**Barber chair with foot-operated lift and reclining back**

**Who and why**
- Barbers and salons need one chair for cutting, styling and shaving.
- The barber's hands are often wet or busy, so height and swivel must be worked by foot.

**Market**
- 400 chairs a year. Middle-priced: it should look good and last, but cost matters.

**Sitter and lift**
- Sitters up to 150 kg, with no lasting damage at 1.5 times that.
- Lowest seat height 550 mm or less; lift at least 130 mm, in 18 presses of the foot or fewer.
- Foot force at most 350 N with a 100 kg sitter.
- Full descent in 3 to 8 s for sitters of 50 to 150 kg.
- No mains lead or battery.

**Swivel**
- Turns all the way round, and locks against 15 N m.

**Back, head and feet**
- Back adjusts over at least 20°, reaches at least 30° from upright and locks at any angle.
- Hand force to free the back: at most 50 N.
- Headrest adjusts by at least 150 mm and can be taken off.
- Footrest carries 450 N with the chair occupied, with the same 1.5 margin.

**Size and mass**
- At most 750 mm wide overall; at least 430 mm between the sides.
- Footprint on the floor within 550 x 550 mm, so that the barber can stand close.
- At most 45 kg, for two people to carry.

**Surroundings**
- Stands free on a hard, flat floor and must not tip with a heavy sitter fully reclined.
- Hair, water, shampoo and disinfectant every day; wiped clean.
- Must not leak or drip on the floor.

# The design

**What the chair has to carry**

The lift carries a 150 kg sitter and about 29 kg of seat, or 1,750 N. A sitter 200 mm off centre bends the column with 294 N m. For the fully reclined back I take 260 N m at its hinge, an estimate still to be tested.

**Lifting and lowering by foot**

1. **An oil pump and ram.** A gas column must push with 1,750 N to raise the heaviest sitter. The barber would then have to press down with about 1,470 N to lower the empty seat. Oil lifts only when pumped and holds any load.

2. **A 26 mm piston and a 20 mm plunger.** The working stroke of 17.3 mm moves 5,440 mm³ of oil and lifts the seat 10.2 mm, so the full 150 mm takes 15 strokes. A 35 mm piston would rise only 5.7 mm a stroke and need about 23 strokes for the 130 mm asked. Pressure at full load is 1,750 N / 531 mm² = 3.3 MPa.

3. **One pedal for three jobs.** The tread lies 315 mm behind the pedal shaft at rest and 269 mm at the bottom; the push pin is 52 mm from it.
   - *Pump:* ordinary strokes.
   - *Lower:* a spring preloaded to 300 N makes a step of about 56 N at the tread. Trodden through it, the plunger travels another 2.5 mm, unseats the delivery ball and opens a 0.7 mm port.
   - *Lock:* lifting the pedal brakes the swivel.

4. **A port that sets the descent.** At 3.3 MPa oil leaves at about 87 m/s. With a flow coefficient of 0.7, the 79.6 cm³ under the piston takes 3.4 s.

**A column that turns but does not wobble**

5. **A 24 mm ram in quenched and tempered 42CrMo4.** At the socket's mouth its taper is down to 23 mm, where 294 N m gives 245 MPa. The 6 mm pin hole just above is weaker: bent sideways, it sees about 475 MPa. Guide rings in head and piston stay 88 mm apart at full height, so each takes 3.3 kN. The head's ring is fabric-reinforced phenolic, because it also bears the brake's thrust.

6. **Clamped, not welded.** Four M6 bolts, drawn to 9 kN each, hold the steel block, the 80 mm outer tube and the aluminium head together. They keep the joints shut up to about 690 N m, and the pump can be opened for new seals.

7. **A spring-loaded brake pad.** The lifted push pin rolls over a lever's nose and stops 2° past centre, so the lock stays on. The lever squeezes disc springs by 0.7 mm. By catalogue that gives 4.5 kN; I count on 4 kN, since lever and pad give a little. At a friction of 0.35 on a 12 mm radius the pad alone holds 17 N m. That is a dry value; the ram carries some oil past its seal, and 15 N m needs 0.31. A screw takes up wear.

**Standing on a small footprint**

8. **A 500 mm square plate.** The largest five-legged star that fits a 550 mm square has its feet 293 mm out, so its tipping line is 293 x cos 36° = 237 mm from the column. The plate's pads reach 247 mm. Going to 550 mm would add 3.7 kg. By estimate, a reclined 150 kg sitter does not need it: about 102 kg of trunk, head and arms lies some 330 mm behind the column and the legs lie ahead of it, so the whole weight falls within 102 x 330 / 150 = 224 mm, inside the pads. The plate is 8 mm S355 under a 1 mm polished stainless skin.

**A back that locks anywhere**

9. **A locking gas spring.** A friction clamp with two faces at 50 mm radius and a friction of 0.2 would need 13 kN to hold 260 N m. The gas spring works on a crank with a 57.2 mm lever: 4.5 kN against a rigid lock of 7 kN. Its 500 N also helps the back up.

10. **Stops at 8° and 33°.** The rocker's cheeks meet the seat carrier there. I stop at 33° because I estimate that 130 kg leaning on the back much further out would tip the base.

11. **A 100 x 10 mm bent arm.** At 260 N m it sees 156 MPa, and 190 MPa across a row of two 9 mm holes. It carries a 12 mm laminated plywood shell.

12. **A release grip beside the seat.** The valve needs 120 N on a 36 mm finger; the grip, 109 mm from the shaft, needs 39 N. It stands about 60 mm out past the right side, where a hand can close round it.

**Head and feet**

13. **A notched headrest bar.** Six notches at 35 mm give 175 mm of travel. A sprung button holds the bar; pressed, it lets the bar slide or come out.

14. **A solid 16 mm footrest loop.** Its two legs run side by side to a tie plate under the seat. At 450 N, 412 mm ahead of that plate, they see 230 MPa. They yield near 700 N.

**How each family is made at 400 a year**

- *Base, carrier, rocker, arm, brackets:* laser-cut, bent and welded where needed, with no press tools. The hinge tube is reamed after welding, since welding pulls it.
- *Pump parts:* turned, milled and drilled from bar and tube; sliding bores honed, rods ground. Seals get lead-in chamfers.
- *Pump cover:* spun, with a 3 mm inside radius at its edge.
- *Pedal and footrest:* CNC-bent bar, chromed, with straights between the bends.
- *Seat and side boards:* routed plywood. *Back shell:* veneers laminated over a form.
- *Cushions:* moulded cold-cure foam under sewn imitation leather, which wipes clean.
- *Guide, grip, collar, spacers:* machined acetal; 400 sets do not call for injection moulds.

**Bought**

Gas spring, disc springs, guide rings, seals, valve balls, T-nuts, pins and screws, all in catalogue sizes.

**Order of assembly**

1. Fit plug, seals, delivery valve and sleeve to the block; add plunger, springs and both tubes.
2. Build ram, brake and lever into the head.
3. Lay the pedal arms in a fixture, slide the head between them, and fit shaft and cross pins.
4. Close the pump with the tie bolts, fill it, set the brake, fit the cover and screw it to the base.
5. Weld and coat carrier and rocker; upholster the cushions.
6. Bolt carrier to seat. Pin the release finger to its shaft, then clip the spacers on beside it. Fit rocker, gas spring, sides and footrest.
7. Set the seat's taper on the ram, notch over pin. Bolt on the back and slide in the headrest.

**Check against the brief**

| Target | Verdict |
|---|---|
| 150 kg, 1.5 margin | **Missed as drawn:** at 1.5 times the ram reaches about 710 MPa of its 750 MPa yield, so its pin must be thinner or sit higher; the gas spring reaches 6.8 of its 7 kN and its front pivot an estimated 550 MPa, so that pin must be 42CrMo4, not C45 |
| Lowest seat; lift; strokes | Met: 487 mm; 150 mm; 15 |
| Foot force | To be tested; lowering needs about 250 N before friction, an estimated 285 N with the sitter reclined at full height |
| Descent | To be tested; 3.4 s at 150 kg, an estimated 5.1 s at 50 kg |
| Full swivel | Met: no end stop |
| Lock 15 N m | To be tested; 17 N m calculated dry; if oil spoils it, the ram needs a wiper below the pad |
| Back | Met: 8° to 33°, any angle |
| Release force | Met by calculation: 39 N |
| Headrest | Met: 175 mm, removable |
| Footrest 450 N, 1.5 margin | **Missed as drawn:** 346 MPa in the bar at 675 N, but at least 361 MPa with the load at one end of the tread, against a yield of 355 MPa; the tread must come in, then be tested |
| Width; between sides | Met: 679 mm; 478 mm |
| Footprint | Met: 500 mm square |
| Mass | **Missed:** 53 kg; will the buyer accept two loads, seat 29 kg and base 24 kg? |
| Tipping when reclined | To be tested; 150 kg is estimated to bear at most 224 mm behind the column, and the pads reach 247 mm; should it tip, the plate must grow |
| No drips on the floor | To be tested; closed tank, sealed joints |
| Daily wet cleaning | To be tested; sewn seams may let water into the foam, and the cover's slots let it onto bare steel: seal the seams, plate the steel |
| No mains lead or battery | Met |
| Middle price | Not costed; to be priced before release |
| Long life | Not shown; pump, brake and recline need an endurance test |

One weak spot cannot stay: the empty chair tips if about 360 N bears on the footrest, and with the chair occupied, a person's full weight on it could bend it. The tread must come in toward the column until neither happens under 150 kg; how far, and whether it then clears the pedal or calls for the 550 mm plate, has to be worked out.

Weak spots I accept:
- The base plate is 15.6 kg of the mass, but it also keeps the chair upright; the missed mass itself stays open.
- The brake lever's 4 mm dowel carries about 2.7 kN and an estimated 550 MPa in bending, so it is a hardened one.
- The locked back has an estimated 1.3° of play in its pins.

Next, all before release, as the model that follows still has its tread too far out:
1. Test the chair with 150 kg reclined.
2. Place the tread; test it with the chair empty.
3. Get the buyer's answer on mass; if it is no, 8 kg must come off.

design.py (build123d, millimetres) builds the pieces and their assembly, and ends with product, the parts list, where each made piece names the folder of its shop programs. Its other words: bodies: what moves as one, the first standing still; joins: how the copies of a body hold; joints: a tree, each at 0 in the pose drawn; after: joints that move first; holds_by: the pair that keeps a setting, or hand, or load; stops: copies that meet at the end of a range; loops: pins that close a linkage; followers: pushed along until they touch; springs: their two ends; order: each copy with the way it comes from, and how far; show: about six seconds of the product at work; comes_out: pulls right out; seat: steadied by a rider; carries: the load of its use; yearly: how many are made in a year; spec: the ratings, loads, sizes and flows of such a product; turn: leaves its place by turning. Part 1 of 3:

FILE: design.py
"""Reclining hydraulic salon chair. It faces +x; the ram stands on the z axis."""
from functools import cache
from math import asin, cos, degrees, hypot, radians, sin, sqrt, tan

from build123d import *


UP, DOWN, FORE, AFT, LEFT, RIGHT = (0, 0, 1), (0, 0, -1), (1, 0, 0), (-1, 0, 0), (0, 1, 0), (0, -1, 0)
SIDES = (-1, 1)
PITCH = {4: 0.7, 5: 0.8, 6: 1, 8: 1.25, 10: 1.5, 12: 1.75}
CUT = Mode.SUBTRACT


def polar(radius, angle):
    return radius * cos(radians(angle)), radius * sin(radians(angle))


def hole(at, along, d, depth, **more):
    """A drilled hole; more: tap and tap_depth, ream, countersink."""
    return {"at": at, "along": along, "d": d, "depth": depth, **more}


def tapped(at, along, size, thread, depth):
    return hole(at, along, round(size - PITCH[size] + 0.01, 1), depth, tap=size, tap_depth=thread)


def reamed(at, along, d, depth):
    return hole(at, along, round(d - 0.2, 1), depth, ream=d)


# Base
BASE, BASE_CORNER, BASE_T, SKIN_T = 500, 50, 8, 1
PAD_D, PAD_T, PAD_OUT = 30, 3, 234  # two at each corner, close to the edges over which the chair would tip
PADS = [(s * x, t * y) for x, y in ((PAD_OUT, BASE / 2 - BASE_CORNER), (BASE / 2 - BASE_CORNER, PAD_OUT)) for s in SIDES for t in SIDES]
BASE_TOP = PAD_T + BASE_T + SKIN_T
FOOT_SCREWS = [polar(28, 30 + 60 * k) for k in range(6)]  # pump foot, six M6
BASE_HOLES = [hole((x, y, 0), UP, 6.6, BASE_T + 1, countersink=13.5) for x, y in FOOT_SCREWS]

# Pump body. Turned outlines are (diameter, z), from the piece's lower end.
PUMP_D, TANK_D, TANK_SEAT_D, TANK_SEAT, SPIGOT_D = 80, 76, 76.6, 15, 76.5
RAM_D, STROKE, LIFT_D, LIFT_TUBE_D = 24, 150, 26, 30
PLUNGER_D, PLUNGER_X, SLEEVE_D, ROD_D = 20, -26.5, 22, 10
TIES = [(9 * s, 30.5 * t) for s in SIDES for t in SIDES]  # drawn to 9 kN each, they keep the column shut up to 700 N m
BLOCK_H, BLOCK_RIM, BLOCK_SPIGOT, WELL_Z, SUMP_D, SUMP_Z, PASSAGE_Z = 37, 3, 16, 9, 20, 3.5, 6
BLOCK_TOP = BASE_TOP + BLOCK_H
BLOCK_OUT = [(PUMP_D, 0), (PUMP_D, BLOCK_RIM), (SPIGOT_D, BLOCK_RIM), (SPIGOT_D, BLOCK_SPIGOT), (TANK_D - 1, BLOCK_SPIGOT + 1), (TANK_D - 1, BLOCK_H)]
BLOCK_IN = [(SUMP_D, SUMP_Z), (SUMP_D, WELL_Z), (LIFT_TUBE_D, WELL_Z), (LIFT_TUBE_D, BLOCK_H - 0.5), (LIFT_TUBE_D + 1, BLOCK_H)]
BLOCK_GROOVE, WELL_GROOVE = (TANK_SEAT_D - 4, 10.5, 13.8), (33.2, 28, 30.7)  # root, from, to; for O-rings 72 x 2.5 and 30 x 2
BLOCK_HOLES = [*[tapped((x, y, 0), UP, 6, 13, 17) for x, y in FOOT_SCREWS], *[tapped((x, y, BLOCK_H), DOWN, 6, 14, 18) for x, y in TIES],
               tapped((-SPIGOT_D / 2, 0, PASSAGE_Z), FORE, 5, 10.5, 30)]
HEAD_Z, HEAD_H, HEAD_SPIGOT, DECK, DECK_LOW, LUG_TOP, TOWER_TOP = 166, 108, 10, 21, 14, 52, 99.5
TOWER_D, TOWER_HALF, TOWER_WAIST, TOWER_R, NECK_D, RAM_BORE = 79, 17.5, 17, 9.5, 32, RAM_D + 0.6
TANK_Z = BASE_TOP + BLOCK_RIM
TANK_H = HEAD_Z + HEAD_SPIGOT - TANK_Z
TANK_END = [(TANK_SEAT_D + 1, 0), (TANK_SEAT_D, 1.5), (TANK_SEAT_D, TANK_SEAT), (TANK_D, TANK_SEAT + 1)]  # both ends are bored for spigot and O-ring
TANK_IN = TANK_END + [(d, TANK_H - z) for d, z in reversed(TANK_END)]
RAM_REST, PISTON_H, PISTON_STUD = BASE_TOP + WELL_Z, 30, 16
RAM_STOP = RAM_REST + PISTON_H + STROKE - HEAD_Z
SHAFT_D, SHAFT_X, SHAFT_Z, FILLER_X = 12, 22, 207, 32
COVER_ID, COVER_T, COVER_R, COVER_Z, COVER_H, COVER_SCREW_Z = 80.4, 1, 3, 176, 94, 182.5
SLOT_W, SLOT_H = 20, 71
HEAD_OUT = [(SPIGOT_D - 2, 0), (SPIGOT_D, 1), (SPIGOT_D, HEAD_SPIGOT), (PUMP_D, HEAD_SPIGOT), (PUMP_D, DECK), (TOWER_D, DECK),
            (TOWER_D, TOWER_TOP), (NECK_D, TOWER_TOP), (NECK_D, HEAD_H - 1), (NECK_D - 2, HEAD_H)]
HEAD_IN = [(LIFT_TUBE_D + 1, 0), (LIFT_TUBE_D, 0.5), (LIFT_TUBE_D, RAM_STOP), (RAM_BORE, RAM_STOP), (RAM_BORE, HEAD_H)]
# The tank is closed: O-rings 72 x 2.5, 10 x 2 on the push rod and 24 x 2 on the ram, bonded seals under tie bolts and filler plug
HEAD_GROOVE, ROD_GROOVE, RAM_GROOVE = (BLOCK_GROOVE[0], 3, 6.3), (ROD_D + 3.3, 4, 6.7), (RAM_D + 3.3, RAM_STOP + 2, RAM_STOP + 4.7)
ROD_BORE, SEAL_WASHER = ROD_D + 0.3, (11, 6.7, 1)
BAND_T, BAND_W = 1.55, 9.7  # grooves for the guide rings of ram and piston, to ISO 10766
BUSH_GROOVE, WIPER_GROOVE = (RAM_D + 2 * BAND_T, 94.3, 94.3 + BAND_W), (RAM_D + 2.4, HEAD_H - 3, HEAD_H - 1)  # the wiper is an O-ring 24 x 1.5
HEAD_HOLES = [*[hole((x, y, 0), UP, 6.6, DECK + 1) for x, y in TIES], hole((FILLER_X, 0, 0), UP, 5, LUG_TOP / 2), tapped((FILLER_X, 0, LUG_TOP), DOWN, 6, 12, LUG_TOP / 2 + 1),
              reamed((SHAFT_X, -TOWER_HALF, SHAFT_Z - HEAD_Z), LEFT, SHAFT_D, 2 * TOWER_HALF + 2),
              *[tapped((0, s * PUMP_D / 2, COVER_SCREW_Z - HEAD_Z), (0, -s, 0), 4, 8.5, 11) for s in SIDES]]
COVER_HOLES = [hole((0, s * (COVER_ID / 2 + COVER_T), COVER_H + COVER_Z - COVER_T - COVER_SCREW_Z), (0, -s, 0), 4.5, 3) for s in SIDES]

# Ram, piston and pressure tube
LIFT_TUBE_H = PISTON_H + STROKE - 0.4  # short of its seats, so that the tie bolts clamp the outer tube
PISTON_D, SLIPPER_T = LIFT_D - 0.2, 1.6
BAND_GROOVE, PISTON_GROOVE = (LIFT_D - 2 * BAND_T, 1.5, 1.5 + BAND_W), (18.5, 16, 19.2)  # the second for a hard polyurethane slipper on an O-ring, to ISO 7425-1
SPILL_Z, SPILL_D = STROKE + PISTON_GROOVE[1], LIFT_D + 0.4  # at full height the slipper uncovers the spill hole, which lies back in a ramped relief
SPILL_RELIEF = [(LIFT_D, SPILL_Z - 1.4), (SPILL_D, SPILL_Z - 0.6), (SPILL_D, SPILL_Z + 0.6), (LIFT_D, SPILL_Z + 1.4)]
LIFT_TUBE_OUT = [(LIFT_TUBE_D - 1.2, 0), (LIFT_TUBE_D - 0.05, 2), (LIFT_TUBE_D - 0.05, SPILL_Z - 26), (LIFT_TUBE_D - 0.8, SPILL_Z - 24),
                 (LIFT_TUBE_D - 0.8, SPILL_Z + 1), (LIFT_TUBE_D - 0.05, SPILL_Z + 3), (LIFT_TUBE_D - 0.05, LIFT_TUBE_H)]
LIFT_TUBE_IN = [(LIFT_D, 0), *SPILL_RELIEF, (LIFT_D, LIFT_TUBE_H - 2.5), (LIFT_D + 1.4, LIFT_TUBE_H)]
LIFT_TUBE_HOLES = [hole((LIFT_TUBE_D / 2, 0, SPILL_Z), AFT, 1, 3)]
PISTON_OUT = [(PISTON_D - 1, 0), (PISTON_D, 0.5), (PISTON_D, PISTON_H), (12, PISTON_H), (12, PISTON_H + PISTON_STUD - 1.2), (9.6, PISTON_H + PISTON_STUD)]
BYPASS_Z = (BAND_GROOVE[2] + PISTON_GROOVE[1]) / 2  # two crossed holes lead the oil past the guide ring
PISTON_HOLES = [*[hole((7 * s, 0, 0), UP, 3, 3.5) for s in SIDES],  # for a pin spanner
                hole((0, 0, 0), UP, 4, BYPASS_Z + 1), hole((0, PISTON_D / 2, BYPASS_Z), RIGHT, 2, PISTON_D / 2)]
PISTON_RELIEF = (9.4, PISTON_H, PISTON_H + 3)
RAM_Z, RAM_L, TAPER_L, TAPER_TIP, RAM_PIN_Z = RAM_REST + PISTON_H, 298, 49, 20, 317
RAM_OUT = [(RAM_D - 0.06, 0), (RAM_D - 0.06, RAM_L - TAPER_L), (TAPER_TIP, RAM_L)]
RAM_HOLES = [tapped((0, 0, 0), UP, 12, PISTON_STUD + 3, PISTON_STUD + 9), reamed((0, -RAM_D / 2, RAM_PIN_Z - RAM_Z), LEFT, 6, RAM_D + 2)]

# Pedal: angles are about y, positive lifts the tread
PEDAL_TILT, PEDAL_DOWN, PEDAL_LOCK = 7.5, 22, 15
ARM_D, ARM_Y, ARM_L, ARM_TAIL, TONGUE, TONGUE_L, PUSH_ARM, PUSH_PIN_D, PUSH_JOURNAL, PEDAL_PIN_AT = 18, 21.5, 82, 8.5, 7, 59, 52, 10, 8, 69
PEDAL_D, PEDAL_BEND_R, PEDAL_SOCKET, TREAD_D, TREAD_LEG = 14, 28, 20, 20, 74
PEDAL_KNEE, PEDAL_REACH, PEDAL_DROP, PEDAL_HALF = 53, 215, 28.5, 88
KNEE_X, KNEE_Z = polar(PEDAL_KNEE, PEDAL_DROP)  # the loop is drawn with its tread level, from the knee
PEDAL_PATH = [(KNEE_X, -ARM_Y, -KNEE_Z), (0, -ARM_Y, 0), (-PEDAL_REACH, -PEDAL_HALF, 0), (-PEDAL_REACH, PEDAL_HALF, 0), (0, ARM_Y, 0), (KNEE_X, ARM_Y, -KNEE_Z)]
ARM_OUT = [(TONGUE + 1, -ARM_TAIL), (ARM_D, -3.5), (ARM_D, ARM_L - 4), (ARM_D - 2, ARM_L)]  # the coned tail swings clear of the cover
ARM_IN = [(PEDAL_D + 0.1, ARM_L - PEDAL_SOCKET), (PEDAL_D + 0.1, ARM_L)]
ARM_HOLES = [reamed((0, -TONGUE / 2, 0), LEFT, SHAFT_D, TONGUE + 2), reamed((0, -TONGUE / 2, PUSH_ARM), LEFT, PUSH_JOURNAL, TONGUE + 2),
             *[reamed((ARM_D / 2, 0, z), AFT, 3, ARM_D + 2) for z in (0, PEDAL_PIN_AT)]]  # cross pins for shaft and pedal
PEDAL_LEG = Plane.XY.rotated((0, PEDAL_DROP, 0))
PEDAL_HOLES = [reamed(tuple(PEDAL_LEG.from_local_coords((PEDAL_KNEE + ARM_L - PEDAL_SOCKET - PEDAL_PIN_AT, s * ARM_Y, PEDAL_D / 2))), tuple(-PEDAL_LEG.z_dir), 3, PEDAL_D + 2) for s in SIDES]
SHAFT_L = 2 * ARM_Y + TONGUE
SHAFT_OUT = [(SHAFT_D - 1, -SHAFT_L / 2), (SHAFT_D - 0.06, 0.5 - SHAFT_L / 2), (SHAFT_D - 0.06, SHAFT_L / 2 - 0.5), (SHAFT_D - 1, SHAFT_L / 2)]
SHAFT_HOLES = [reamed((0, -SHAFT_D / 2, s * ARM_Y), LEFT, 3, SHAFT_D + 2) for s in SIDES]
PUSH_HALF = ARM_Y - TONGUE / 2 - 0.2  # the push pin is a roller, shut in between the arms
PUSH_END = [(PUSH_PIN_D, PUSH_HALF), (PUSH_JOURNAL - 0.05, PUSH_HALF), (PUSH_JOURNAL - 0.05, SHAFT_L / 2 - 0.5), (PUSH_JOURNAL - 1.05, SHAFT_L / 2)]

# Swivel lock: the lifted push pin rolls over a lever's nose and stops past centre, under the head's ears. The lever's screw squeezes
# disc springs behind the pad by 0.7, to about 4 kN; it is set, and reset after wear, so that the pad just touches the ram
BRAKE_Z, BRAKE_D, BRAKE_BORE, BRAKE_T, BRAKE_HORN = 249, 20, 20.5, 3.5, 4
DISC_BORE, DISCS_L, THRUST_T = 10.2, 7.5, 3  # DIN 2093 A 20: two nests of three, inner rims together
BRAKE_X = -RAM_OUT[0][0] / 2
DISCS_X = BRAKE_X - BRAKE_T
THRUST_X = DISCS_X - DISCS_L
BRAKE_OUT = [(BRAKE_D, -BRAKE_HORN), (BRAKE_D, BRAKE_T)]
THRUST_OUT = [(BRAKE_D - 8, -THRUST_T), (BRAKE_D, -1.5), (BRAKE_D, 0), (DISC_BORE - 0.2, 0), (DISC_BORE - 0.2, 5), (DISC_BORE - 1.2, 5.5)]
LEVER_X, LEVER_Z, LEVER_W, LEVER_SLOT, LEVER_PIN_D, LEVER_SWING, NOSE_R, PAST_CENTRE = -31.5, 260, 15, 15.4, 4, 3.6, 10, 2
LEVER_EYE = 1.5 * LEVER_PIN_D
LEVER_REAR, LEVER_FRONT, LEVER_HEEL, LEVER_TOP, LEVER_KNEE, LEVER_TOE = -LEVER_EYE, 4.5, LEVER_EYE + 0.5, LEVER_EYE, (12.7, -22.5), (11.2, -47)  # from its pin
LEVER_HOOK, LEVER_HOOK_R = -27.5, PUSH_PIN_D / 2 + 0.5
NOSE_AT = (Vector(SHAFT_X - LEVER_X, SHAFT_Z - LEVER_Z) + polar(PUSH_ARM - PUSH_PIN_D / 2 - NOSE_R, 180 - PEDAL_TILT - PEDAL_LOCK + PAST_CENTRE)).rotate(Axis.Z, -LEVER_SWING)
EAR_Z = SHAFT_Z - HEAD_Z + PUSH_ARM * sin(radians(PEDAL_TILT + PEDAL_LOCK)) + PUSH_PIN_D / 2
EAR_X, EAR_RISE = -28.5, 12  # behind this the ears rise, to clear the lifted arms
EAR_HOLES = [reamed((LEVER_X, -TOWER_HALF, LEVER_Z - HEAD_Z), LEFT, LEVER_PIN_D - 0.02, 2 * TOWER_HALF + 2)]
LEVER_HOLES = [hole((0, 0, 0), UP, LEVER_PIN_D + 0.1, LEVER_W + 1), tapped((LEVER_REAR, BRAKE_Z - LEVER_Z, LEVER_W / 2), FORE, 6, 13, 15)]

# Plunger and valves
OIL_BAR = 33  # under the rated sitter
PLUNGER_TRAVEL = PUSH_ARM * (sin(radians(PEDAL_TILT)) + sin(radians(PEDAL_DOWN - PEDAL_TILT)))
LOWERING = 2.5  # a pumping stroke ends this far short of the stop, on a spring preloaded to 300 N; trodden through it, the pedal lowers the seat
PEDAL_PUMP = PEDAL_TILT + degrees(asin(sin(radians(PEDAL_DOWN - PEDAL_TILT)) - LOWERING / PUSH_ARM))
BALL_D, SEAT_D, POCKET_D, VALVE_SPRING_D, VALVE_WIRE, VALVE_SPRING_L, BALL_LIFT = 7, 5, 8.5, 6, 0.4, 15, 1.5
BALL_DROP = sqrt(BALL_D**2 - SEAT_D**2) / 2
BALL_NEST = sqrt(BALL_D**2 - (VALVE_SPRING_D - 2 * VALVE_WIRE) ** 2) / 2
POCKET = round(BALL_DROP + BALL_NEST + VALVE_SPRING_L, 2)  # from a seat down to its spring's floor
SLEEVE_H, SLEEVE_FLOOR, SLEEVE_STUD, SLEEVE_THREAD, PORT_D, RETURN_Z = 65, 4, 14, 12, 0.7, 23
KEY_W, KEY_DEPTH = 4, 4  # a slot across the sleeve's rim takes the key that tightens it, and lets oil under the spring seat
VALVE_PORT = [(SLEEVE_THREAD + 3, 1.2), (SLEEVE_THREAD - 1, SLEEVE_STUD + 4), (POCKET_D, SLEEVE_STUD + POCKET)]  # diameter, depth; thread M12 x 1
SLEEVE_OUT = [(SLEEVE_THREAD - 1.6, -SLEEVE_STUD), (SLEEVE_THREAD, 0.8 - SLEEVE_STUD), (SLEEVE_THREAD, 0), (SLEEVE_D, 0), (SLEEVE_D, SLEEVE_H)]
SLEEVE_IN = [(SEAT_D, -SLEEVE_STUD), (SEAT_D, SLEEVE_FLOOR - 1.5), (12, SLEEVE_FLOOR - 1.5), (12, SLEEVE_FLOOR), (PLUNGER_D, SLEEVE_FLOOR), (PLUNGER_D, SLEEVE_H)]
SLEEVE_RELIEF = (SLEEVE_THREAD - 1.5, -2, 0)
SLEEVE_HOLES = [hole((0, SLEEVE_D / 2, SLEEVE_FLOOR + RETURN_Z), RIGHT, PORT_D, 2.5)]  # this port sets the speed of descent
PLUNGER_Z, PLUNGER_H, ROD_STUD = BLOCK_TOP + SLEEVE_FLOOR + PLUNGER_TRAVEL, 40, 13
TIP_D, TIP_L = 3, round(SLEEVE_FLOOR + SLEEVE_STUD + BALL_DROP - BALL_D / 2 + BALL_LIFT, 2)
PLUNGER_OUT = [(TIP_D, -TIP_L), (TIP_D, 0), (PLUNGER_D - 1, 0), (PLUNGER_D - 0.03, 0.5), (PLUNGER_D - 0.03, PLUNGER_H)]
PLUNGER_IN = [(POCKET_D, PLUNGER_H - ROD_STUD - POCKET), (POCKET_D, PLUNGER_H - ROD_STUD - 2.5), (10, PLUNGER_H - ROD_STUD - 2.5), (10, PLUNGER_H)]
RETURN_GROOVE = (PLUNGER_D - 2, RETURN_Z - 0.8, RETURN_Z + 0.8)
PLUNGER_HOLES = [hole((4, 0, 0), UP, 3, 10), hole((0, PLUNGER_D / 2, RETURN_Z), RIGHT, 1.5, 6.5)]
ROD_Z = PLUNGER_Z + PLUNGER_H
WASHER_T, CAP_T, ROD_BODY_D, ROD_PLAY = 1.5, 2, 13.5, 0.2
CLIP_D, CLIP_GROOVE, CLIP_T = 14, 7, 0.9  # E-clip DIN 6799 7
SPRING_Z, CAP_Z = BLOCK_TOP + SLEEVE_H + WASHER_T, HEAD_Z - CLIP_T - CAP_T
LOWERING_Z = SPRING_Z + PLUNGER_TRAVEL - LOWERING
ROD_BODY, ROD_L = LOWERING_Z - ROD_Z, SHAFT_Z + PUSH_ARM * sin(radians(PEDAL_TILT)) - PUSH_PIN_D / 2 - ROD_Z
ROD_OUT = [(8, -ROD_STUD), (10, 1 - ROD_STUD), (10, 0), (ROD_BODY_D, 0), (ROD_BODY_D, ROD_BODY), (ROD_D, ROD_BODY), (ROD_D, ROD_L - 1), (ROD_D - 0.8, ROD_L)]
ROD_RELIEF, ROD_CLIP = (7.9, -2.5, 0), (CLIP_GROOVE, HEAD_Z - ROD_Z - CLIP_T - 0.1, HEAD_Z - ROD_Z)
ROD_HOLES = [hole((0, 0, -ROD_STUD), UP, SEAT_D, ROD_STUD + 8), hole((0, -ROD_BODY_D / 2, 5), LEFT, 4, ROD_BODY_D + 1)]
SPRING_SEAT, SPRING_CAP, LOWERING_WASHER = (SLEEVE_D, ROD_BODY_D + 0.5, WASHER_T), (SLEEVE_D, ROD_D + ROD_PLAY, CAP_T), (17, ROD_D + ROD_PLAY, WASHER_T)  # outside, bore, thickness
RETURN_WIRE, RETURN_L = 2.2, CAP_Z - SPRING_Z
LOWERING_D, LOWERING_WIRE, LOWERING_L = 16.8, 3, CAP_Z - LOWERING_Z - WASHER_T

# Seat
VINYL, BOARD_T, FOAM = 1, 18, 0.06  # the foam in g/cm3
LAP, SEAM_W = 6, 0.8  # each seam's allowance lies under the next panel, and is top-stitched
SEAT_TURN, BACK_TURN, STAPLE = 20, 12, (12.8, 8, 0.9)  # the covers are turned under their boards this far; staples: crown, leg, wire
SEAT_Z, SEAT_H, SEAT_FRONT, SEAT_REAR, SEAT_REAR_R, SEAT_HALF, SEAT_CORNER, SEAT_EDGE = 413, 74, 262, -193, 840, 237, 40, 25
CARRIER_T, CARRIER_REAR, CARRIER_FRONT, CARRIER_HALF = 5, -168, 175, 78
CARRIER_Z = SEAT_Z - VINYL - CARRIER_T
BOLT_Y, POST_D, POST_BORE = 61, 18, 9
CARRIER_BOLTS = [(x, s * BOLT_Y) for x in (-148, 158) for s in SIDES]
POSTS = [(x, s * BOLT_Y) for x in (-27, 30) for s in SIDES]
STAY_X, STAY_D, STAY_Z = 158, 22, 370  # a boss between the ribs holds the footrest up where its bars close in
STAY_HOLES = [tapped((0, 0, 0), UP, 8, 18, 23)]
BRACKET_X, BRACKET_W, BRACKET_END, BRACKET_H, BRACKET_Y, BRACKET_Z = (-49, 152), 90, 150, 73, (168, 205), (437, 467)
BRACKET_R = 8
BRACKET_BOLTS = [(x, s * y) for x in BRACKET_X for s in SIDES for y in BRACKET_Y]
SEAT_BOLTS = CARRIER_BOLTS + POSTS + BRACKET_BOLTS
SEAT_TEE, GUIDE_TEE = (8, 10, 15, 22, 1.5), (5, 6.5, 10, 15, 1)  # T-nuts: thread, barrel, length, flange, its thickness
TEE_D = SEAT_TEE[1]
SOCKET_Z, SOCKET_D, SOCKET_MOUTH, SOCKET_CONE, NOTCH_W, NOTCH_H = 311, 48, 32, 40, 6.2, 11

SOCKET_H, SOCKET_BORE = CARRIER_Z - SOCKET_Z, RAM_Z + RAM_L - SOCKET_Z + 6
TAPER = (RAM_OUT[1][0] - TAPER_TIP) / TAPER_L
SOCKET_OUT = [(SOCKET_MOUTH, 0), (SOCKET_MOUTH + 2, NOTCH_H), (SOCKET_D - 2, SOCKET_CONE - 6), (SOCKET_D - 2, SOCKET_CONE + 6), (SOCKET_D, SOCKET_CONE + 6), (SOCKET_D, SOCKET_H)]

SOCKET_IN = [(TAPER_TIP - 0.03 + TAPER * (SOCKET_BORE - 6), 0), (TAPER_TIP - 0.03 - TAPER * 6, SOCKET_BORE), (18, SOCKET_BORE), (18, SOCKET_H)]
COLLAR_H = SOCKET_CONE + 7
COLLAR_OUT = [(35, 0), (38, 2), (50, SOCKET_CONE - 7), (50, COLLAR_H)]
COLLAR_IN = [(32.5, 0), (35, NOTCH_H), (SOCKET_D - 1.9, SOCKET_CONE - 7), (SOCKET_D - 1.9, COLLAR_H)]
SOCKET_HOLES = [tapped((0, SOCKET_D / 2 - 1, SOCKET_CONE), RIGHT, 4, 8, 10.5)]  # for the collar's screw
COLLAR_HOLES = [hole((0, COLLAR_OUT[-1][0] / 2, SOCKET_CONE + 1), RIGHT, 4.5, 4)]

# Sides: outlines are rear top, front top, front middle, front foot, rear foot, rear middle, as (x, z)
SIDE_IN, SIDE_OUT, LINER_T, SIDE_RIM = 240, 295, 10, 10
SIDE_INNER = [(-172, 716), (131, 715), (227, 577), (279, 405), (-199, 405), (-167, 560)]
SIDE_OUTER = [(-129, 713), (127, 711), (222, 575), (274, 413), (-179, 413), (-128, 560)]
SIDE_CORNERS = (12, 45, 12, 12)
SIDE_CROWN, SIDE_MIDDLE = 13, (40, 550)
SIDE_SEAM, SIDE_BOARD_Y = SIDE_OUT - SIDE_IN, SIDE_IN + VINYL + LINER_T
SIDE_BOLTS = [(x, z) for x in BRACKET_X for z in BRACKET_Z]

# Recline: angles are about y, positive sits the back up
HINGE_X, HINGE_Z, BACK_TILT, ROCKER_TILT, UPRIGHT, RECLINED = -119, 378, 31, 26, 23, -2  # further back, a 130 kg load would tip the chair
RIB_Z, RIB_FRONT, RIB_EYE, LUG_EYE = 372, 168, 15, 12
RIB_Y = SOCKET_D / 2 + CARRIER_T
HINGE_TUBE_D, HINGE_BUSH_D, HINGE_BUSH_L, HINGE_FLANGE, HINGE_D, HINGE_HOLE = 20, 14, 20, 1.1, 10, 10.4
HINGE_TUBE_HOLES = [hole((0, 0, 0), UP, HINGE_BUSH_D - 0.5, 2 * RIB_Y + 2, ream=HINGE_BUSH_D)]  # the bushes' seat is reamed once the carrier is welded
HINGE_BUSH_OUT = [(HINGE_TUBE_D, -HINGE_FLANGE), (HINGE_TUBE_D, 0), (HINGE_BUSH_D + 0.08, 0), (HINGE_BUSH_D + 0.08, HINGE_BUSH_L - 1), (HINGE_BUSH_D - 0.6, HINGE_BUSH_L)]
HINGE_BUSH_IN = [(HINGE_D + 0.2, -HINGE_FLANGE), (HINGE_D + 0.2, HINGE_BUSH_L)]
SPINE_W, SPINE_T = 100, 10
CHEEK_T, CHEEK_Y, CHEEK_EYE, CHEEK_HORN, CHEEK_NOSE, WEB_T, WEB_FRONT, WEB_REAR, WELD_LAND, CLAMP_T = 6, RIB_Y + 1.5, 12, 35, (43, 52), 8, -22, -68, 6, 6
WEB_Z = SPINE_T - CHEEK_EYE  # the arm lies under the web, so the cheeks take 5 mm fillets on both sides; on the left, cheek and crank are welded on as a pair


def meets_carrier(x, recline):
    """The point of a cheek that lies on the carrier at that angle."""
    tilt = radians(ROCKER_TILT - recline)
    return x, (CARRIER_Z - HINGE_Z - x * sin(tilt)) / cos(tilt)


ARM_BOLTS = [(x, s * 17) for x in (-33, -57) for s in SIDES]
WEB_HOLES = [tapped((x, y, 0), UP, 8, WEB_T + 3, WEB_T + 5) for x, y in ARM_BOLTS]
CRANK_T, CRANK_R, CRANK_LEAN, CRANK_EYE = 8, 59, 21, 10
CRANK_NOSE, CRANK_CREST, CRANK_HEEL = 16, (-34, 25), WEB_REAR + 2 * WELD_LAND  # its tail leaves a land on cheek and web for a 4 mm fillet
CRANK_X, CRANK_Z = HINGE_X + CRANK_R * sin(radians(CRANK_LEAN)), HINGE_Z - CRANK_R * cos(radians(CRANK_LEAN))
STRUT_Y, STRUT_L, STRUT_TILT, STRUT_D, STRUT_TUBE, STRUT_FORK = CHEEK_Y + CHEEK_T + CRANK_T / 2, 215, 9, 22, (22, 161), 16
STRUT_X, STRUT_Z = CRANK_X + polar(STRUT_L, STRUT_TILT)[0], CRANK_Z + polar(STRUT_L, STRUT_TILT)[1]
STRUT_TRAVEL = [hypot(STRUT_X - HINGE_X - CRANK_R * sin(radians(CRANK_LEAN - a)), STRUT_Z - HINGE_Z + CRANK_R * cos(radians(CRANK_LEAN - a))) - STRUT_L for a in (RECLINED, UPRIGHT)]
STRUT_STROKE, STRUT_ROD_END, STRUT_PIN, STRUT_PIN_TRAVEL = 40, -110, 5, 2.5
STRUT_RESERVE = (STRUT_STROKE - STRUT_TRAVEL[1] + STRUT_TRAVEL[0]) / 2  # left at each end when the cheeks meet the carrier
KNUCKLE, KNUCKLE_REAR, WINDOW_REAR, WINDOW_FRONT, WINDOW_W, WINDOW_R = 22, -36, -24, -9, 13, 3.2  # release head
KNUCKLE_HOLES = [reamed((0, -KNUCKLE / 2, 0), LEFT, 8, KNUCKLE + 2), hole((KNUCKLE_REAR, 0, 0), FORE, 9, 16, tap=10, tap_depth=14, pitch=1)]
FINGER_T, FINGER_HUB, FINGER_TIP, RELEASE_PIN_D, RELEASE_PIN_L = 8, 10, 5, 4, 18
FINGER_X, FINGER_Z = (a + b for a, b in zip((STRUT_X, STRUT_Z), polar(WINDOW_FRONT - FINGER_TIP, STRUT_TILT)))
RELEASE_Z, RELEASE_D, RELEASE_BEND_R, RELEASE_LIFT = 390, 12, 24, 4
FINGER_L = RELEASE_Z - FINGER_Z
FINGER_HOLES = [reamed((0, 0, 0), UP, RELEASE_D, FINGER_T + 2), reamed((FINGER_HUB, 0, FINGER_T / 2), AFT, RELEASE_PIN_D, 2 * FINGER_HUB + 2)]
LUG_Y = STRUT_Y + KNUCKLE / 2 + 0.5
PIVOT_D, PIVOT_HEAD_D, PIVOT_HEAD, PIVOT_END = 7.95, 12, 3, 3.5
STRUT_GRIP, FORK_GRIP, HINGE_GRIP = LUG_Y - RIB_Y + 2 * CARRIER_T + 0.8, STRUT_FORK + 0.5, 2 * (CHEEK_Y + CHEEK_T) + CRANK_T + 1
HINGE_Y, HINGE_HALF = CRANK_T / 2, HINGE_GRIP / 2 + PIVOT_END
HINGE_END, HINGE_GROOVE = [(HINGE_D, HINGE_HALF - 0.5), (HINGE_D - 1, HINGE_HALF)], (CLIP_GROOVE, HINGE_GRIP / 2, HINGE_GRIP / 2 + CLIP_T + 0.1)
SPACER_D, SPACER_BORE, SPACER_MOUTH, RELEASE_PLAY = 16, RELEASE_D, RELEASE_D - 1, 1.2  # the spacers clip over the shaft once the finger is pinned
SPACER_L = (LUG_Y - RIB_Y - FINGER_T - RELEASE_PLAY) / 2
RELEASE_PATH = [(0, LUG_Y + CARRIER_T + 2, 0), (0, -110, 0), (-109, -150, -4), (-109, -345, -7)]  # the grip stands out past the side, so that a hand closes round it
GRIP_L, GRIP_BORE, GRIP_PIN_Z = 70, 45, 33
GRIP_OUT = [(16, 0), (20, 20), (20, GRIP_L - 3), (14, GRIP_L)]
GRIP_IN = [(RELEASE_D, 0), (RELEASE_D, GRIP_BORE)]
GRIP_HOLES = [reamed((GRIP_OUT[1][0] / 2, 0, GRIP_PIN_Z), AFT, RELEASE_PIN_D, GRIP_OUT[1][0] + 2)]
GRIP_WAY = (Vector(RELEASE_PATH[-1]) - RELEASE_PATH[-2]).normalized()
GRIP = Plane(Vector(RELEASE_PATH[-1]) - GRIP_WAY * GRIP_BORE, x_dir=FORE, z_dir=GRIP_WAY)
RELEASE_HOLES = [reamed(at, AFT, RELEASE_PIN_D, RELEASE_D + 2) for at in ((RELEASE_D / 2, STRUT_Y, 0), tuple(GRIP.from_local_coords((RELEASE_D / 2, 0, GRIP_PIN_Z))))]

# Back, measured from the hinge: x toward the sitter, z up the back
BACK_FOOT, BACK_TOP, BACK_SHOULDER, BACK_HALF, BACK_CORNER, BACK_EDGE = 27, 525, 493, 220, 25, 12
BACK_REAR, BACK_FLAT, BACK_R, BACK_SEAM, BACK_HOLLOW_R = -172, 40, 272, -90, 880
BACK_FACE = [(-75, BACK_FOOT), (-55, 260), (-75, BACK_TOP)]  # down the middle of the hollow
BACK_BOARD_T, BACK_BOARD_ARC, BACK_BOARD_TOP, BATTEN_W, BATTEN_TOP = 12, 28, 496, 2 * BACK_FLAT, 260
SPINE_R, SPINE_FRONT, SPINE_TOP = 23, WEB_FRONT - 1, 250
SPINE_X = BACK_REAR + VINYL + BACK_BOARD_T + BOARD_T
SPINE_ANGLE = 90 - BACK_TILT + ROCKER_TILT
SPINE_SCREWS = [(s * 22, z) for z in (70, 225) for s in SIDES]

# Headrest, in the back's frame
BAR_X, BAR_W, BAR_T, BAR_FOOT, BAR_TOP, BAR_REACH, BAR_BEND_R, BAR_END_R = -185, 36, 6, 155, 578, -150, 10, 10
NOTCH_PITCH, NOTCHES, NOTCH_DEPTH = 35, range(-4, 2), 4
BAR_LEAD, BAR_LEAD_ANGLE = 1.5, 20  # both faces of the bar's end are bevelled, to find the guide's slot
GUIDE_Z, GUIDE_L, GUIDE_H, GUIDE_HALF, GUIDE_NECK, GUIDE_CORNER = 459.5, 73, 25, 35, 24, 3
BUTTON_Z, BUTTON_W, BUTTON_H, BUTTON_X, BUTTON_OUT, BUTTON_END, BUTTON_TRAVEL = 466, 16, 14, -186.5, 41, 23, 5
BUTTON_ROOM, BUTTON_ROOM_NEAR, BUTTON_BORE, BUTTON_SEAT_D, GUIDE_WINDOW, PLAY = 31, -30, 5, 7, 9, 0.3
BUTTON_PIN_Y, BUTTON_PIN_L = -26.5, 12  # this pin keeps the button in when the bar is out
BUTTON_HOLES = [hole((BUTTON_H / 2, BUTTON_PIN_Y, 0), AFT, 3, BUTTON_PIN_L / 2 + 2)]
GUIDE_SCREWS = [(s * 26.5, GUIDE_Z + t * 24.5) for s in SIDES for t in SIDES]
CRADLE_T, CRADLE_REAR, CRADLE_FRONT, CRADLE_H, CRADLE_R = 2, -198, -147, 51, 35
PILLOW_X, PILLOW_Z, PILLOW_W, PILLOW_H, PILLOW_HALF, PILLOW_END, PILLOW_EDGE = -199, BAR_TOP + CRADLE_T, 100, 93, 100, 8, 5
PILLOW_CORNERS = (7, 22, 68, 12)  # rear foot, front foot, front top, rear top
CORE_X, CORE, CORE_L, CORE_SCREW_Y, WRAP_GAP = -172, 40, 170, 35, 8

# Footrest: the corners of half of its centre line
REST_D, REST_BEND_R, REST_Z, POST_COPE = 16, 30, 361, 3  # solid bar, which lies in a hollow of each post
REST_Y = BOLT_Y + (POST_D + REST_D) / 2 - POST_COPE
REST_HALF = [(-38, REST_Y, REST_Z), (135, REST_Y, REST_Z), (205, 8.5, 368), (290, 8.5, 368), (497, 8.5, 60), (600, 345, 85)]
REST_PATH = REST_HALF + [(x, -y, z) for x, y, z in reversed(REST_HALF)]
POST_Z = REST_Z - REST_D / 2 - 3
TIE_T, TIE_X = 10, (143, 188)  # a plate between the two bars
MAT_D, MAT_L, MAT_GAP = 22, 280, 14


# Features: each adds to, or cuts from, the piece being built

def rod(d, z0, z1, mode=Mode.ADD, at=(0, 0)):
    with Locations((*at, (z0 + z1) / 2)):
        Cylinder(d / 2, z1 - z0, mode=mode)


def turn(outline, mode=Mode.ADD):
    rim = [(0, 0, outline[0][1]), *[(d / 2, 0, z) for d, z in outline], (0, 0, outline[-1][1])]
    revolve(Face(Wire.make_polygon(rim)), Axis.Z, mode=mode)


def groove(root, z0, z1):
    rim = [(root / 2, 0, z0), (root, 0, z0), (root, 0, z1), (root / 2, 0, z1)]
    revolve(Face(Wire.make_polygon(rim)), Axis.Z, mode=CUT)


def drill(holes):
    for h in holes:
        d = h.get("ream", h["d"])
        rim = [(h.get("tap", d), 0), (h.get("tap", d), h.get("tap_depth", 0)), (d, h.get("tap_depth", 0)), (d, h["depth"])]
        if "countersink" in h:
            rim = [(h["countersink"], 0), (d, (h["countersink"] - d) / 2), rim[-1]]
        rim = [(0, 0), *dict.fromkeys(rim), (0, h["depth"] + 0.3 * d)]
        place = Plane(h["at"], z_dir=h["along"])
        revolve(place * Face(Wire.make_polygon([(across / 2, 0, z) for across, z in rim])), Axis(h["at"], h["along"]), mode=CUT)


def turned(outside, inside=None, grooves=(), recesses=(), holes=()):
    """A lathe piece: outline, bore, outer grooves, inner grooves, then its drilled holes."""
    with BuildPart() as piece:
        turn(outside)
        if inside:
            turn(inside, CUT)
        for sizes in grooves:
            groove(*sizes)
        for sizes in recesses:
            rod(*sizes, CUT)
        drill(holes)
    return piece.part


def tube(d, bore, length):
    return turned([(d, 0), (d, length)], [(bore, 0), (bore, length)])


def plate(blank, t, holes=()):
    with BuildPart() as piece:
        extrude(blank, t, dir=UP)
        drill(holes)
    return piece.part


def bent(points, radius, d, bore=0, holes=()):
    with BuildPart() as piece:
        with BuildLine() as path:
            FilletPolyline(*points, radius=radius)
        with BuildSketch(Plane(points[0], z_dir=Vector(points[1]) - points[0])):
            Circle(d / 2)
            if bore:
                Circle(bore / 2, mode=CUT)
        sweep(path=path.line)
        drill(holes)
    return piece.part


def punch(points, d):
    with Locations(*points):
        Circle(d / 2, mode=CUT)


def furrow(start, end):
    """A cross seam in a cover."""
    with Locations(Plane(start, z_dir=end - start)):
        Cylinder(SEAM_W / 2, (end - start).length, align=(Align.CENTER, Align.CENTER, Align.MIN), mode=CUT)


def round_corners(sketch, corners, radii):
    for corner, radius in zip(corners, radii):
        fillet(sketch.vertices().sort_by_distance(corner)[0], radius)


# Base and pump

def base_blank(holes):
    with BuildSketch() as blank:
        RectangleRounded(BASE, BASE, BASE_CORNER)
        if holes:
            punch(FOOT_SCREWS, 7)
    return blank.face()


def make_base_plate():
    return plate(base_blank(False), BASE_T, BASE_HOLES)


def make_base_skin():
    return plate(base_blank(True), SKIN_T)


def make_lower_block():
    with BuildPart() as block:
        add(turned(BLOCK_OUT, BLOCK_IN, [BLOCK_GROOVE], [WELL_GROOVE], BLOCK_HOLES))
        for d, depth in [*VALVE_PORT, (SLEEVE_THREAD, SLEEVE_STUD + 2)]:
            rod(d, BLOCK_H - depth, BLOCK_H, CUT, (PLUNGER_X, 0))
    return block.part


def make_outer_tube():
    return turned([(PUMP_D, 0), (PUMP_D, TANK_H)], TANK_IN)


def head_windows():
    """Seen from the side: the room behind the tower, in which the push pin swings, and the step in front, for the filler."""
    with BuildSketch() as windows:
        with Locations((-TOWER_WAIST, DECK_LOW)):
            RectangleRounded(PUMP_D / 2 + TOWER_R, EAR_Z - DECK_LOW, TOWER_R, align=(Align.MAX, Align.MIN))
        with Locations((EAR_X, DECK_LOW)):
            RectangleRounded(PUMP_D / 2, EAR_Z + EAR_RISE - DECK_LOW, TOWER_R, align=(Align.MAX, Align.MIN))
        with Locations((TOWER_WAIST, LUG_TOP)):
            RectangleRounded(PUMP_D / 2 + TOWER_R, HEAD_H - LUG_TOP + TOWER_R, TOWER_R, align=Align.MIN)
    return windows.faces()


def make_pump_head():
    with BuildPart() as head:
        add(turned(HEAD_OUT, HEAD_IN, [HEAD_GROOVE], [RAM_GROOVE, BUSH_GROOVE, WIPER_GROOVE]))
        with Locations(*[(0, s * (TOWER_HALF + PUMP_D / 2), DECK) for s in SIDES]):
            Box(2 * PUMP_D, PUMP_D, HEAD_H, align=(Align.CENTER, Align.CENTER, Align.MIN), mode=CUT)
        extrude([Plane.XZ * window for window in head_windows()], PUMP_D, both=True, mode=CUT)
        with Locations((LEVER_X + LEVER_HEEL, 0, EAR_Z)):  # the brake lever's slot: its heel rests against the front wall
            Box(PUMP_D, LEVER_SLOT, HEAD_H, align=(Align.MAX, Align.CENTER, Align.MIN), mode=CUT)
        with BuildSketch(Plane.YZ.offset(-TOWER_WAIST)):
            with Locations((0, BRAKE_Z - HEAD_Z)):
                Rectangle(LEVER_SLOT, BRAKE_Z - SHAFT_Z, align=(Align.CENTER, Align.MAX))
        extrude(amount=-PUMP_D, mode=CUT)
        with Locations((0, 0, BRAKE_Z - HEAD_Z)):
            Cylinder(BRAKE_BORE / 2, PUMP_D, rotation=(0, -90, 0), align=(Align.CENTER, Align.CENTER, Align.MIN), mode=CUT)
        for sizes in ((ROD_BORE, 0, DECK), ROD_GROOVE):
            rod(*sizes, CUT, (PLUNGER_X, 0))
        drill(HEAD_HOLES + EAR_HOLES)
    return head.part


def make_head_cover():
    """Drawn mouth up, from the inside of its top."""
    with BuildPart() as cover:
        rod(COVER_ID + 2 * COVER_T, -COVER_T, COVER_H - COVER_T)
        fillet(cover.edges().group_by(Axis.Z)[0], COVER_R + COVER_T)
        offset(amount=-COVER_T, openings=cover.faces().sort_by(Axis.Z)[-1])
        rod(NECK_D + 0.5, -COVER_T, 0, CUT)
        with BuildSketch(Plane.YZ):
            with Locations(*[(s * ARM_Y, COVER_H - COVER_T) for s in SIDES]):
                RectangleRounded(SLOT_W, 2 * SLOT_H, 5.5)
        extrude(amount=-PUMP_D, mode=CUT)
        drill(COVER_HOLES)
    return cover.part


def make_pressure_tube():
    return turned(LIFT_TUBE_OUT, LIFT_TUBE_IN, holes=LIFT_TUBE_HOLES)


def make_piston():
    return turned(PISTON_OUT, grooves=[BAND_GROOVE, PISTON_GROOVE, PISTON_RELIEF], holes=PISTON_HOLES)

def make_ram():
    return turned(RAM_OUT, holes=RAM_HOLES)

def make_sleeve():
    with BuildPart() as sleeve:
        add(turned(SLEEVE_OUT, SLEEVE_IN, [SLEEVE_RELIEF], holes=SLEEVE_HOLES))
        with Locations((0, 0, SLEEVE_H)):
            Box(2 * SLEEVE_D, KEY_W, 2 * KEY_DEPTH, mode=CUT)
    return sleeve.part


def make_plunger():
    return turned(PLUNGER_OUT, PLUNGER_IN, [RETURN_GROOVE], holes=PLUNGER_HOLES)


def make_push_rod():
    return turned(ROD_OUT, grooves=[ROD_RELIEF, ROD_CLIP], holes=ROD_HOLES)


def make_spring_seat():
    return tube(*SPRING_SEAT)


def make_spring_cap():
    return tube(*SPRING_CAP)


def make_lowering_washer():
    return tube(*LOWERING_WASHER)


def make_lowering_spring():
    return tube(LOWERING_D, LOWERING_D - 2 * LOWERING_WIRE, LOWERING_L)


def make_return_spring():
    return tube(SLEEVE_D, SLEEVE_D - 2 * RETURN_WIRE, RETURN_L)


def make_valve_spring():
    return tube(VALVE_SPRING_D, VALVE_SPRING_D - 2 * VALVE_WIRE, VALVE_SPRING_L)


def make_pedal_shaft():
    return turned(SHAFT_OUT, holes=SHAFT_HOLES)


def make_brake_pad():
    with BuildPart() as pad:
        turn(BRAKE_OUT)
        with Locations((0, 0, -RAM_D / 2)):
            Cylinder(RAM_D / 2, 2 * BRAKE_D, rotation=(0, 90, 0), mode=CUT)
    return pad.part


def make_thrust_button():
    return turned(THRUST_OUT)


def lever_blank():
    """Origin at its pin, x toward the ram."""
    neck, throat = (LEVER_FRONT, -4.5), (LEVER_FRONT, LEVER_KNEE[1])
    crest, tip = [(NOSE_AT.X - sqrt((NOSE_R + r) ** 2 - (z - NOSE_AT.Y) ** 2), z) for r, z in ((LEVER_HOOK_R, LEVER_HOOK - LEVER_HOOK_R), (0, LEVER_TOE[1]))]
    saddle = NOSE_AT + (Vector(crest) - NOSE_AT).normalized() * NOSE_R
    with BuildSketch() as blank:
        with BuildLine():
            Polyline((crest[0], LEVER_HOOK), (LEVER_REAR, LEVER_HOOK), (LEVER_REAR, LEVER_TOP), (LEVER_HEEL, LEVER_TOP), (LEVER_HEEL, LEVER_TOP - 3), (LEVER_EYE, -1.5),
                     neck, throat, LEVER_KNEE, LEVER_TOE, tip)
            RadiusArc(tip, saddle, NOSE_R)
            RadiusArc(saddle, (crest[0], LEVER_HOOK), -LEVER_HOOK_R)
        make_face()
        round_corners(blank, [neck, throat, (LEVER_REAR, LEVER_HOOK), (LEVER_REAR, LEVER_TOP)], [3.2, 3.2, 5, LEVER_EYE])
    return blank.face()


def make_brake_lever():
    return plate(lever_blank(), LEVER_W, LEVER_HOLES)


def make_push_pin():
    return turned([(d, -z) for d, z in reversed(PUSH_END)] + PUSH_END)


def make_pedal_arm():
    with BuildPart() as arm:
        add(turned(ARM_OUT, ARM_IN))
        with Locations(*[(0, s * (TONGUE + ARM_D) / 2, 0) for s in SIDES]):
            Box(ARM_D + 1, ARM_D, 2 * TONGUE_L, mode=CUT)
        drill(ARM_HOLES)
    return arm.part


def make_pedal():
    return bent(PEDAL_PATH, PEDAL_BEND_R, PEDAL_D, holes=PEDAL_HOLES)


def tread_path():
    ends = [Vector(PEDAL_PATH[a]) + (Vector(PEDAL_PATH[b]) - PEDAL_PATH[a]).normalized() * TREAD_LEG for a, b in ((2, 1), (3, 4))]
    return [tuple(ends[0]), *PEDAL_PATH[2:4], tuple(ends[1])]


def make_pedal_tread():
    return bent(tread_path(), PEDAL_BEND_R, TREAD_D, PEDAL_D)


# Seat carrier and recline

def carrier_blank():
    with BuildSketch() as blank:
        with Locations(((CARRIER_FRONT + CARRIER_REAR) / 2, 0)):
            RectangleRounded(CARRIER_FRONT - CARRIER_REAR, 2 * CARRIER_HALF, 10)
        punch(CARRIER_BOLTS + POSTS, 9)
    return blank.face()


def make_carrier_plate():
    return plate(carrier_blank(), CARRIER_T)


def lug_blank():
    """Origin at the gas spring's front pivot."""
    top, rear = CARRIER_Z - STRUT_Z, FINGER_X - STRUT_X
    with BuildSketch() as blank:
        corners = [(-LUG_EYE + 2, -LUG_EYE), (LUG_EYE - 2, -LUG_EYE), (LUG_EYE + 12, top), (rear - 20, top)]
        Polygon(*corners, align=None)
        round_corners(blank, corners[:2], [10, 10])
        punch([(0, 0)], 8.3)
        punch([(rear, RELEASE_Z - STRUT_Z)], RELEASE_D + 0.4)
    return blank.face()


def make_strut_lug():
    return plate(lug_blank(), CARRIER_T)


def rib_blank():
    """Origin at the hinge."""
    top, foot, front = CARRIER_Z - HINGE_Z, RIB_Z - HINGE_Z, RIB_FRONT - HINGE_X
    with BuildSketch() as blank:
        Polygon((-RIB_EYE, top), (-RIB_EYE, 0), (0, foot), (front - 25, foot), (front, foot + 10), (front, top), align=None)
        Circle(RIB_EYE)
        with Locations((STRUT_X - HINGE_X, STRUT_Z - HINGE_Z)):
            add(Face(lug_blank().outer_wire()))
            add([Face(w) for w in lug_blank().inner_wires()], mode=CUT)
        punch([(0, 0)], HINGE_TUBE_D + 0.3)
    return blank.face()


def make_carrier_rib():
    return plate(rib_blank(), CARRIER_T)


def make_socket():
    with BuildPart() as socket:
        add(turned(SOCKET_OUT, SOCKET_IN, holes=SOCKET_HOLES))
        Box(NOTCH_W, SOCKET_D, 2 * NOTCH_H, mode=CUT)
    return socket.part


def make_stay_boss():
    return turned([(STAY_D, 0), (STAY_D, CARRIER_Z - STAY_Z)], holes=STAY_HOLES)


def make_collar():
    return turned(COLLAR_OUT, COLLAR_IN, holes=COLLAR_HOLES)


def make_hinge_tube():
    return tube(HINGE_TUBE_D, HINGE_BUSH_D, 2 * RIB_Y)


def make_hinge_bush():
    return turned(HINGE_BUSH_OUT, HINGE_BUSH_IN)


def make_hinge_pin():
    root, near, far = HINGE_GROOVE
    return turned([(d, -z) for d, z in reversed(HINGE_END)] + HINGE_END, grooves=[HINGE_GROOVE, (root, -far, -near)])


def cheek_blank():
    """Its horn is the back's stop when upright, its nose when reclined."""
    foot, heel, tip = WEB_Z + WEB_T, WEB_REAR + WELD_LAND, meets_carrier(CHEEK_NOSE[1], RECLINED)
    with BuildSketch() as blank:
        corners = [(CHEEK_EYE, -CHEEK_EYE), (tip[0] - 3, tip[1] - 6), tip, meets_carrier(CHEEK_NOSE[0], RECLINED), meets_carrier(-CHEEK_HORN, UPRIGHT),
                   (heel, foot + 8), (heel, foot), (WEB_FRONT, foot), (WEB_FRONT, -CHEEK_EYE)]
        Polygon(*corners, align=None)
        round_corners(blank, [corners[0], corners[1], corners[5], corners[8]], [10, 3, 3, 3])
        punch([(0, 0)], HINGE_HOLE)
    return blank.face()


def make_rocker_cheek():
    return plate(cheek_blank(), CHEEK_T)


def web_blank(holes):
    with BuildSketch() as blank:
        with Locations(((WEB_FRONT + WEB_REAR) / 2, 0)):
            RectangleRounded(WEB_FRONT - WEB_REAR, SPINE_W, 3)
        if holes:
            punch(ARM_BOLTS, 9)
    return blank.face()


def make_rocker_web():
    return plate(web_blank(False), WEB_T, WEB_HOLES)


def make_arm_clamp():
    return plate(web_blank(True), CLAMP_T)


def crank_blank():
    """In the rocker's frame. Its tail stands on the web beside the cheek, and carries the back with it."""
    foot, (x, z) = WEB_Z + WEB_T, polar(CRANK_R, CRANK_LEAN - ROCKER_TILT - 90)
    with BuildSketch() as blank:
        corners = [(x - CRANK_EYE, z - CRANK_EYE), (x + CRANK_EYE, z - CRANK_EYE), (CRANK_NOSE, CHEEK_EYE), CRANK_CREST,
                   (CRANK_HEEL, foot + 4), (CRANK_HEEL, foot), (WEB_FRONT, foot), (WEB_FRONT, WEB_Z)]
        Polygon(*corners, align=None)
        round_corners(blank, corners[:4], [10, 10, 12, 12])
        punch([(0, 0)], HINGE_HOLE)
        punch([(x, z)], 8.3)
    return blank.face()


def make_crank():
    return plate(crank_blank(), CRANK_T)


def make_release_head():
    with BuildPart() as head:
        with BuildSketch(Plane.XY.offset(-KNUCKLE / 2)):
            with Locations((KNUCKLE_REAR, 0)):
                Rectangle(KNUCKLE / 2 - KNUCKLE_REAR, KNUCKLE, align=(Align.MIN, Align.CENTER))
            with Locations(((WINDOW_REAR + WINDOW_FRONT) / 2, 0)):
                RectangleRounded(WINDOW_FRONT - WINDOW_REAR, WINDOW_W, WINDOW_R, mode=CUT)
        extrude(amount=KNUCKLE)
        drill(KNUCKLE_HOLES)
    return head.part


def pivot_sizes(grip):
    """A headed pin's outline and its clip's groove."""
    end = grip + PIVOT_END
    return [(PIVOT_HEAD_D, -PIVOT_HEAD), (PIVOT_HEAD_D, 0), (PIVOT_D, 0), (PIVOT_D, end - 0.5), (PIVOT_D - 1, end)], (CLIP_GROOVE, grip, grip + CLIP_T + 0.1)


def make_pivot(grip):
    outline, clip_groove = pivot_sizes(grip)
    return turned(outline, grooves=[clip_groove])


def finger_blank():
    with BuildSketch() as blank:
        Polygon((-FINGER_TIP, 0), (-2.3, -FINGER_L), (2.3, -FINGER_L), (FINGER_TIP, 0), align=None)
        Circle(FINGER_HUB)
        with Locations((0, -FINGER_L)):
            Circle(FINGER_TIP)
    return blank.face()


def make_release_finger():
    return plate(finger_blank(), FINGER_T, FINGER_HOLES)


def make_release_spacer():
    with BuildPart() as spacer:
        add(tube(SPACER_D, SPACER_BORE, SPACER_L))
        Box(SPACER_D, SPACER_MOUTH, SPACER_L, align=(Align.MIN, Align.CENTER, Align.MIN), mode=CUT)
    return spacer.part


def make_release_shaft():
    return bent(RELEASE_PATH, RELEASE_BEND_R, RELEASE_D, holes=RELEASE_HOLES)


def make_release_grip():
    return turned(GRIP_OUT, GRIP_IN, holes=GRIP_HOLES)


# Seat and sides

def seat_outline(inset):
    with BuildSketch() as plan:
        with Locations((SEAT_FRONT - inset, 0)):
            Rectangle(SEAT_REAR_R, 2 * (SEAT_HALF - inset), align=(Align.MAX, Align.CENTER))
        with Locations((SEAT_REAR + SEAT_REAR_R, 0)):
            Circle(SEAT_REAR_R - inset, mode=Mode.INTERSECT)
        fillet(plan.vertices(), SEAT_CORNER - inset)
    return plan.face()


def seat_pad(inset, z0):
    with BuildPart() as pad:
        extrude(seat_outline(inset).moved(Location((0, 0, z0))), SEAT_H - inset - z0, dir=UP)
        fillet(pad.edges().group_by(Axis.Z)[-1], SEAT_EDGE - inset)
    return pad.part


def seat_blank(inset, d):
    with BuildSketch() as blank:
        add(seat_outline(inset))
        punch(SEAT_BOLTS, d)
    return blank.face()


def make_seat_board():
    return plate(seat_blank(VINYL, TEE_D), BOARD_T)


def make_seat_foam():
    return seat_pad(VINYL, BOARD_T)


def hollowed(outer, inner):
    with BuildPart() as cover:
        add(outer)
        add(inner, mode=CUT)
    return cover.part
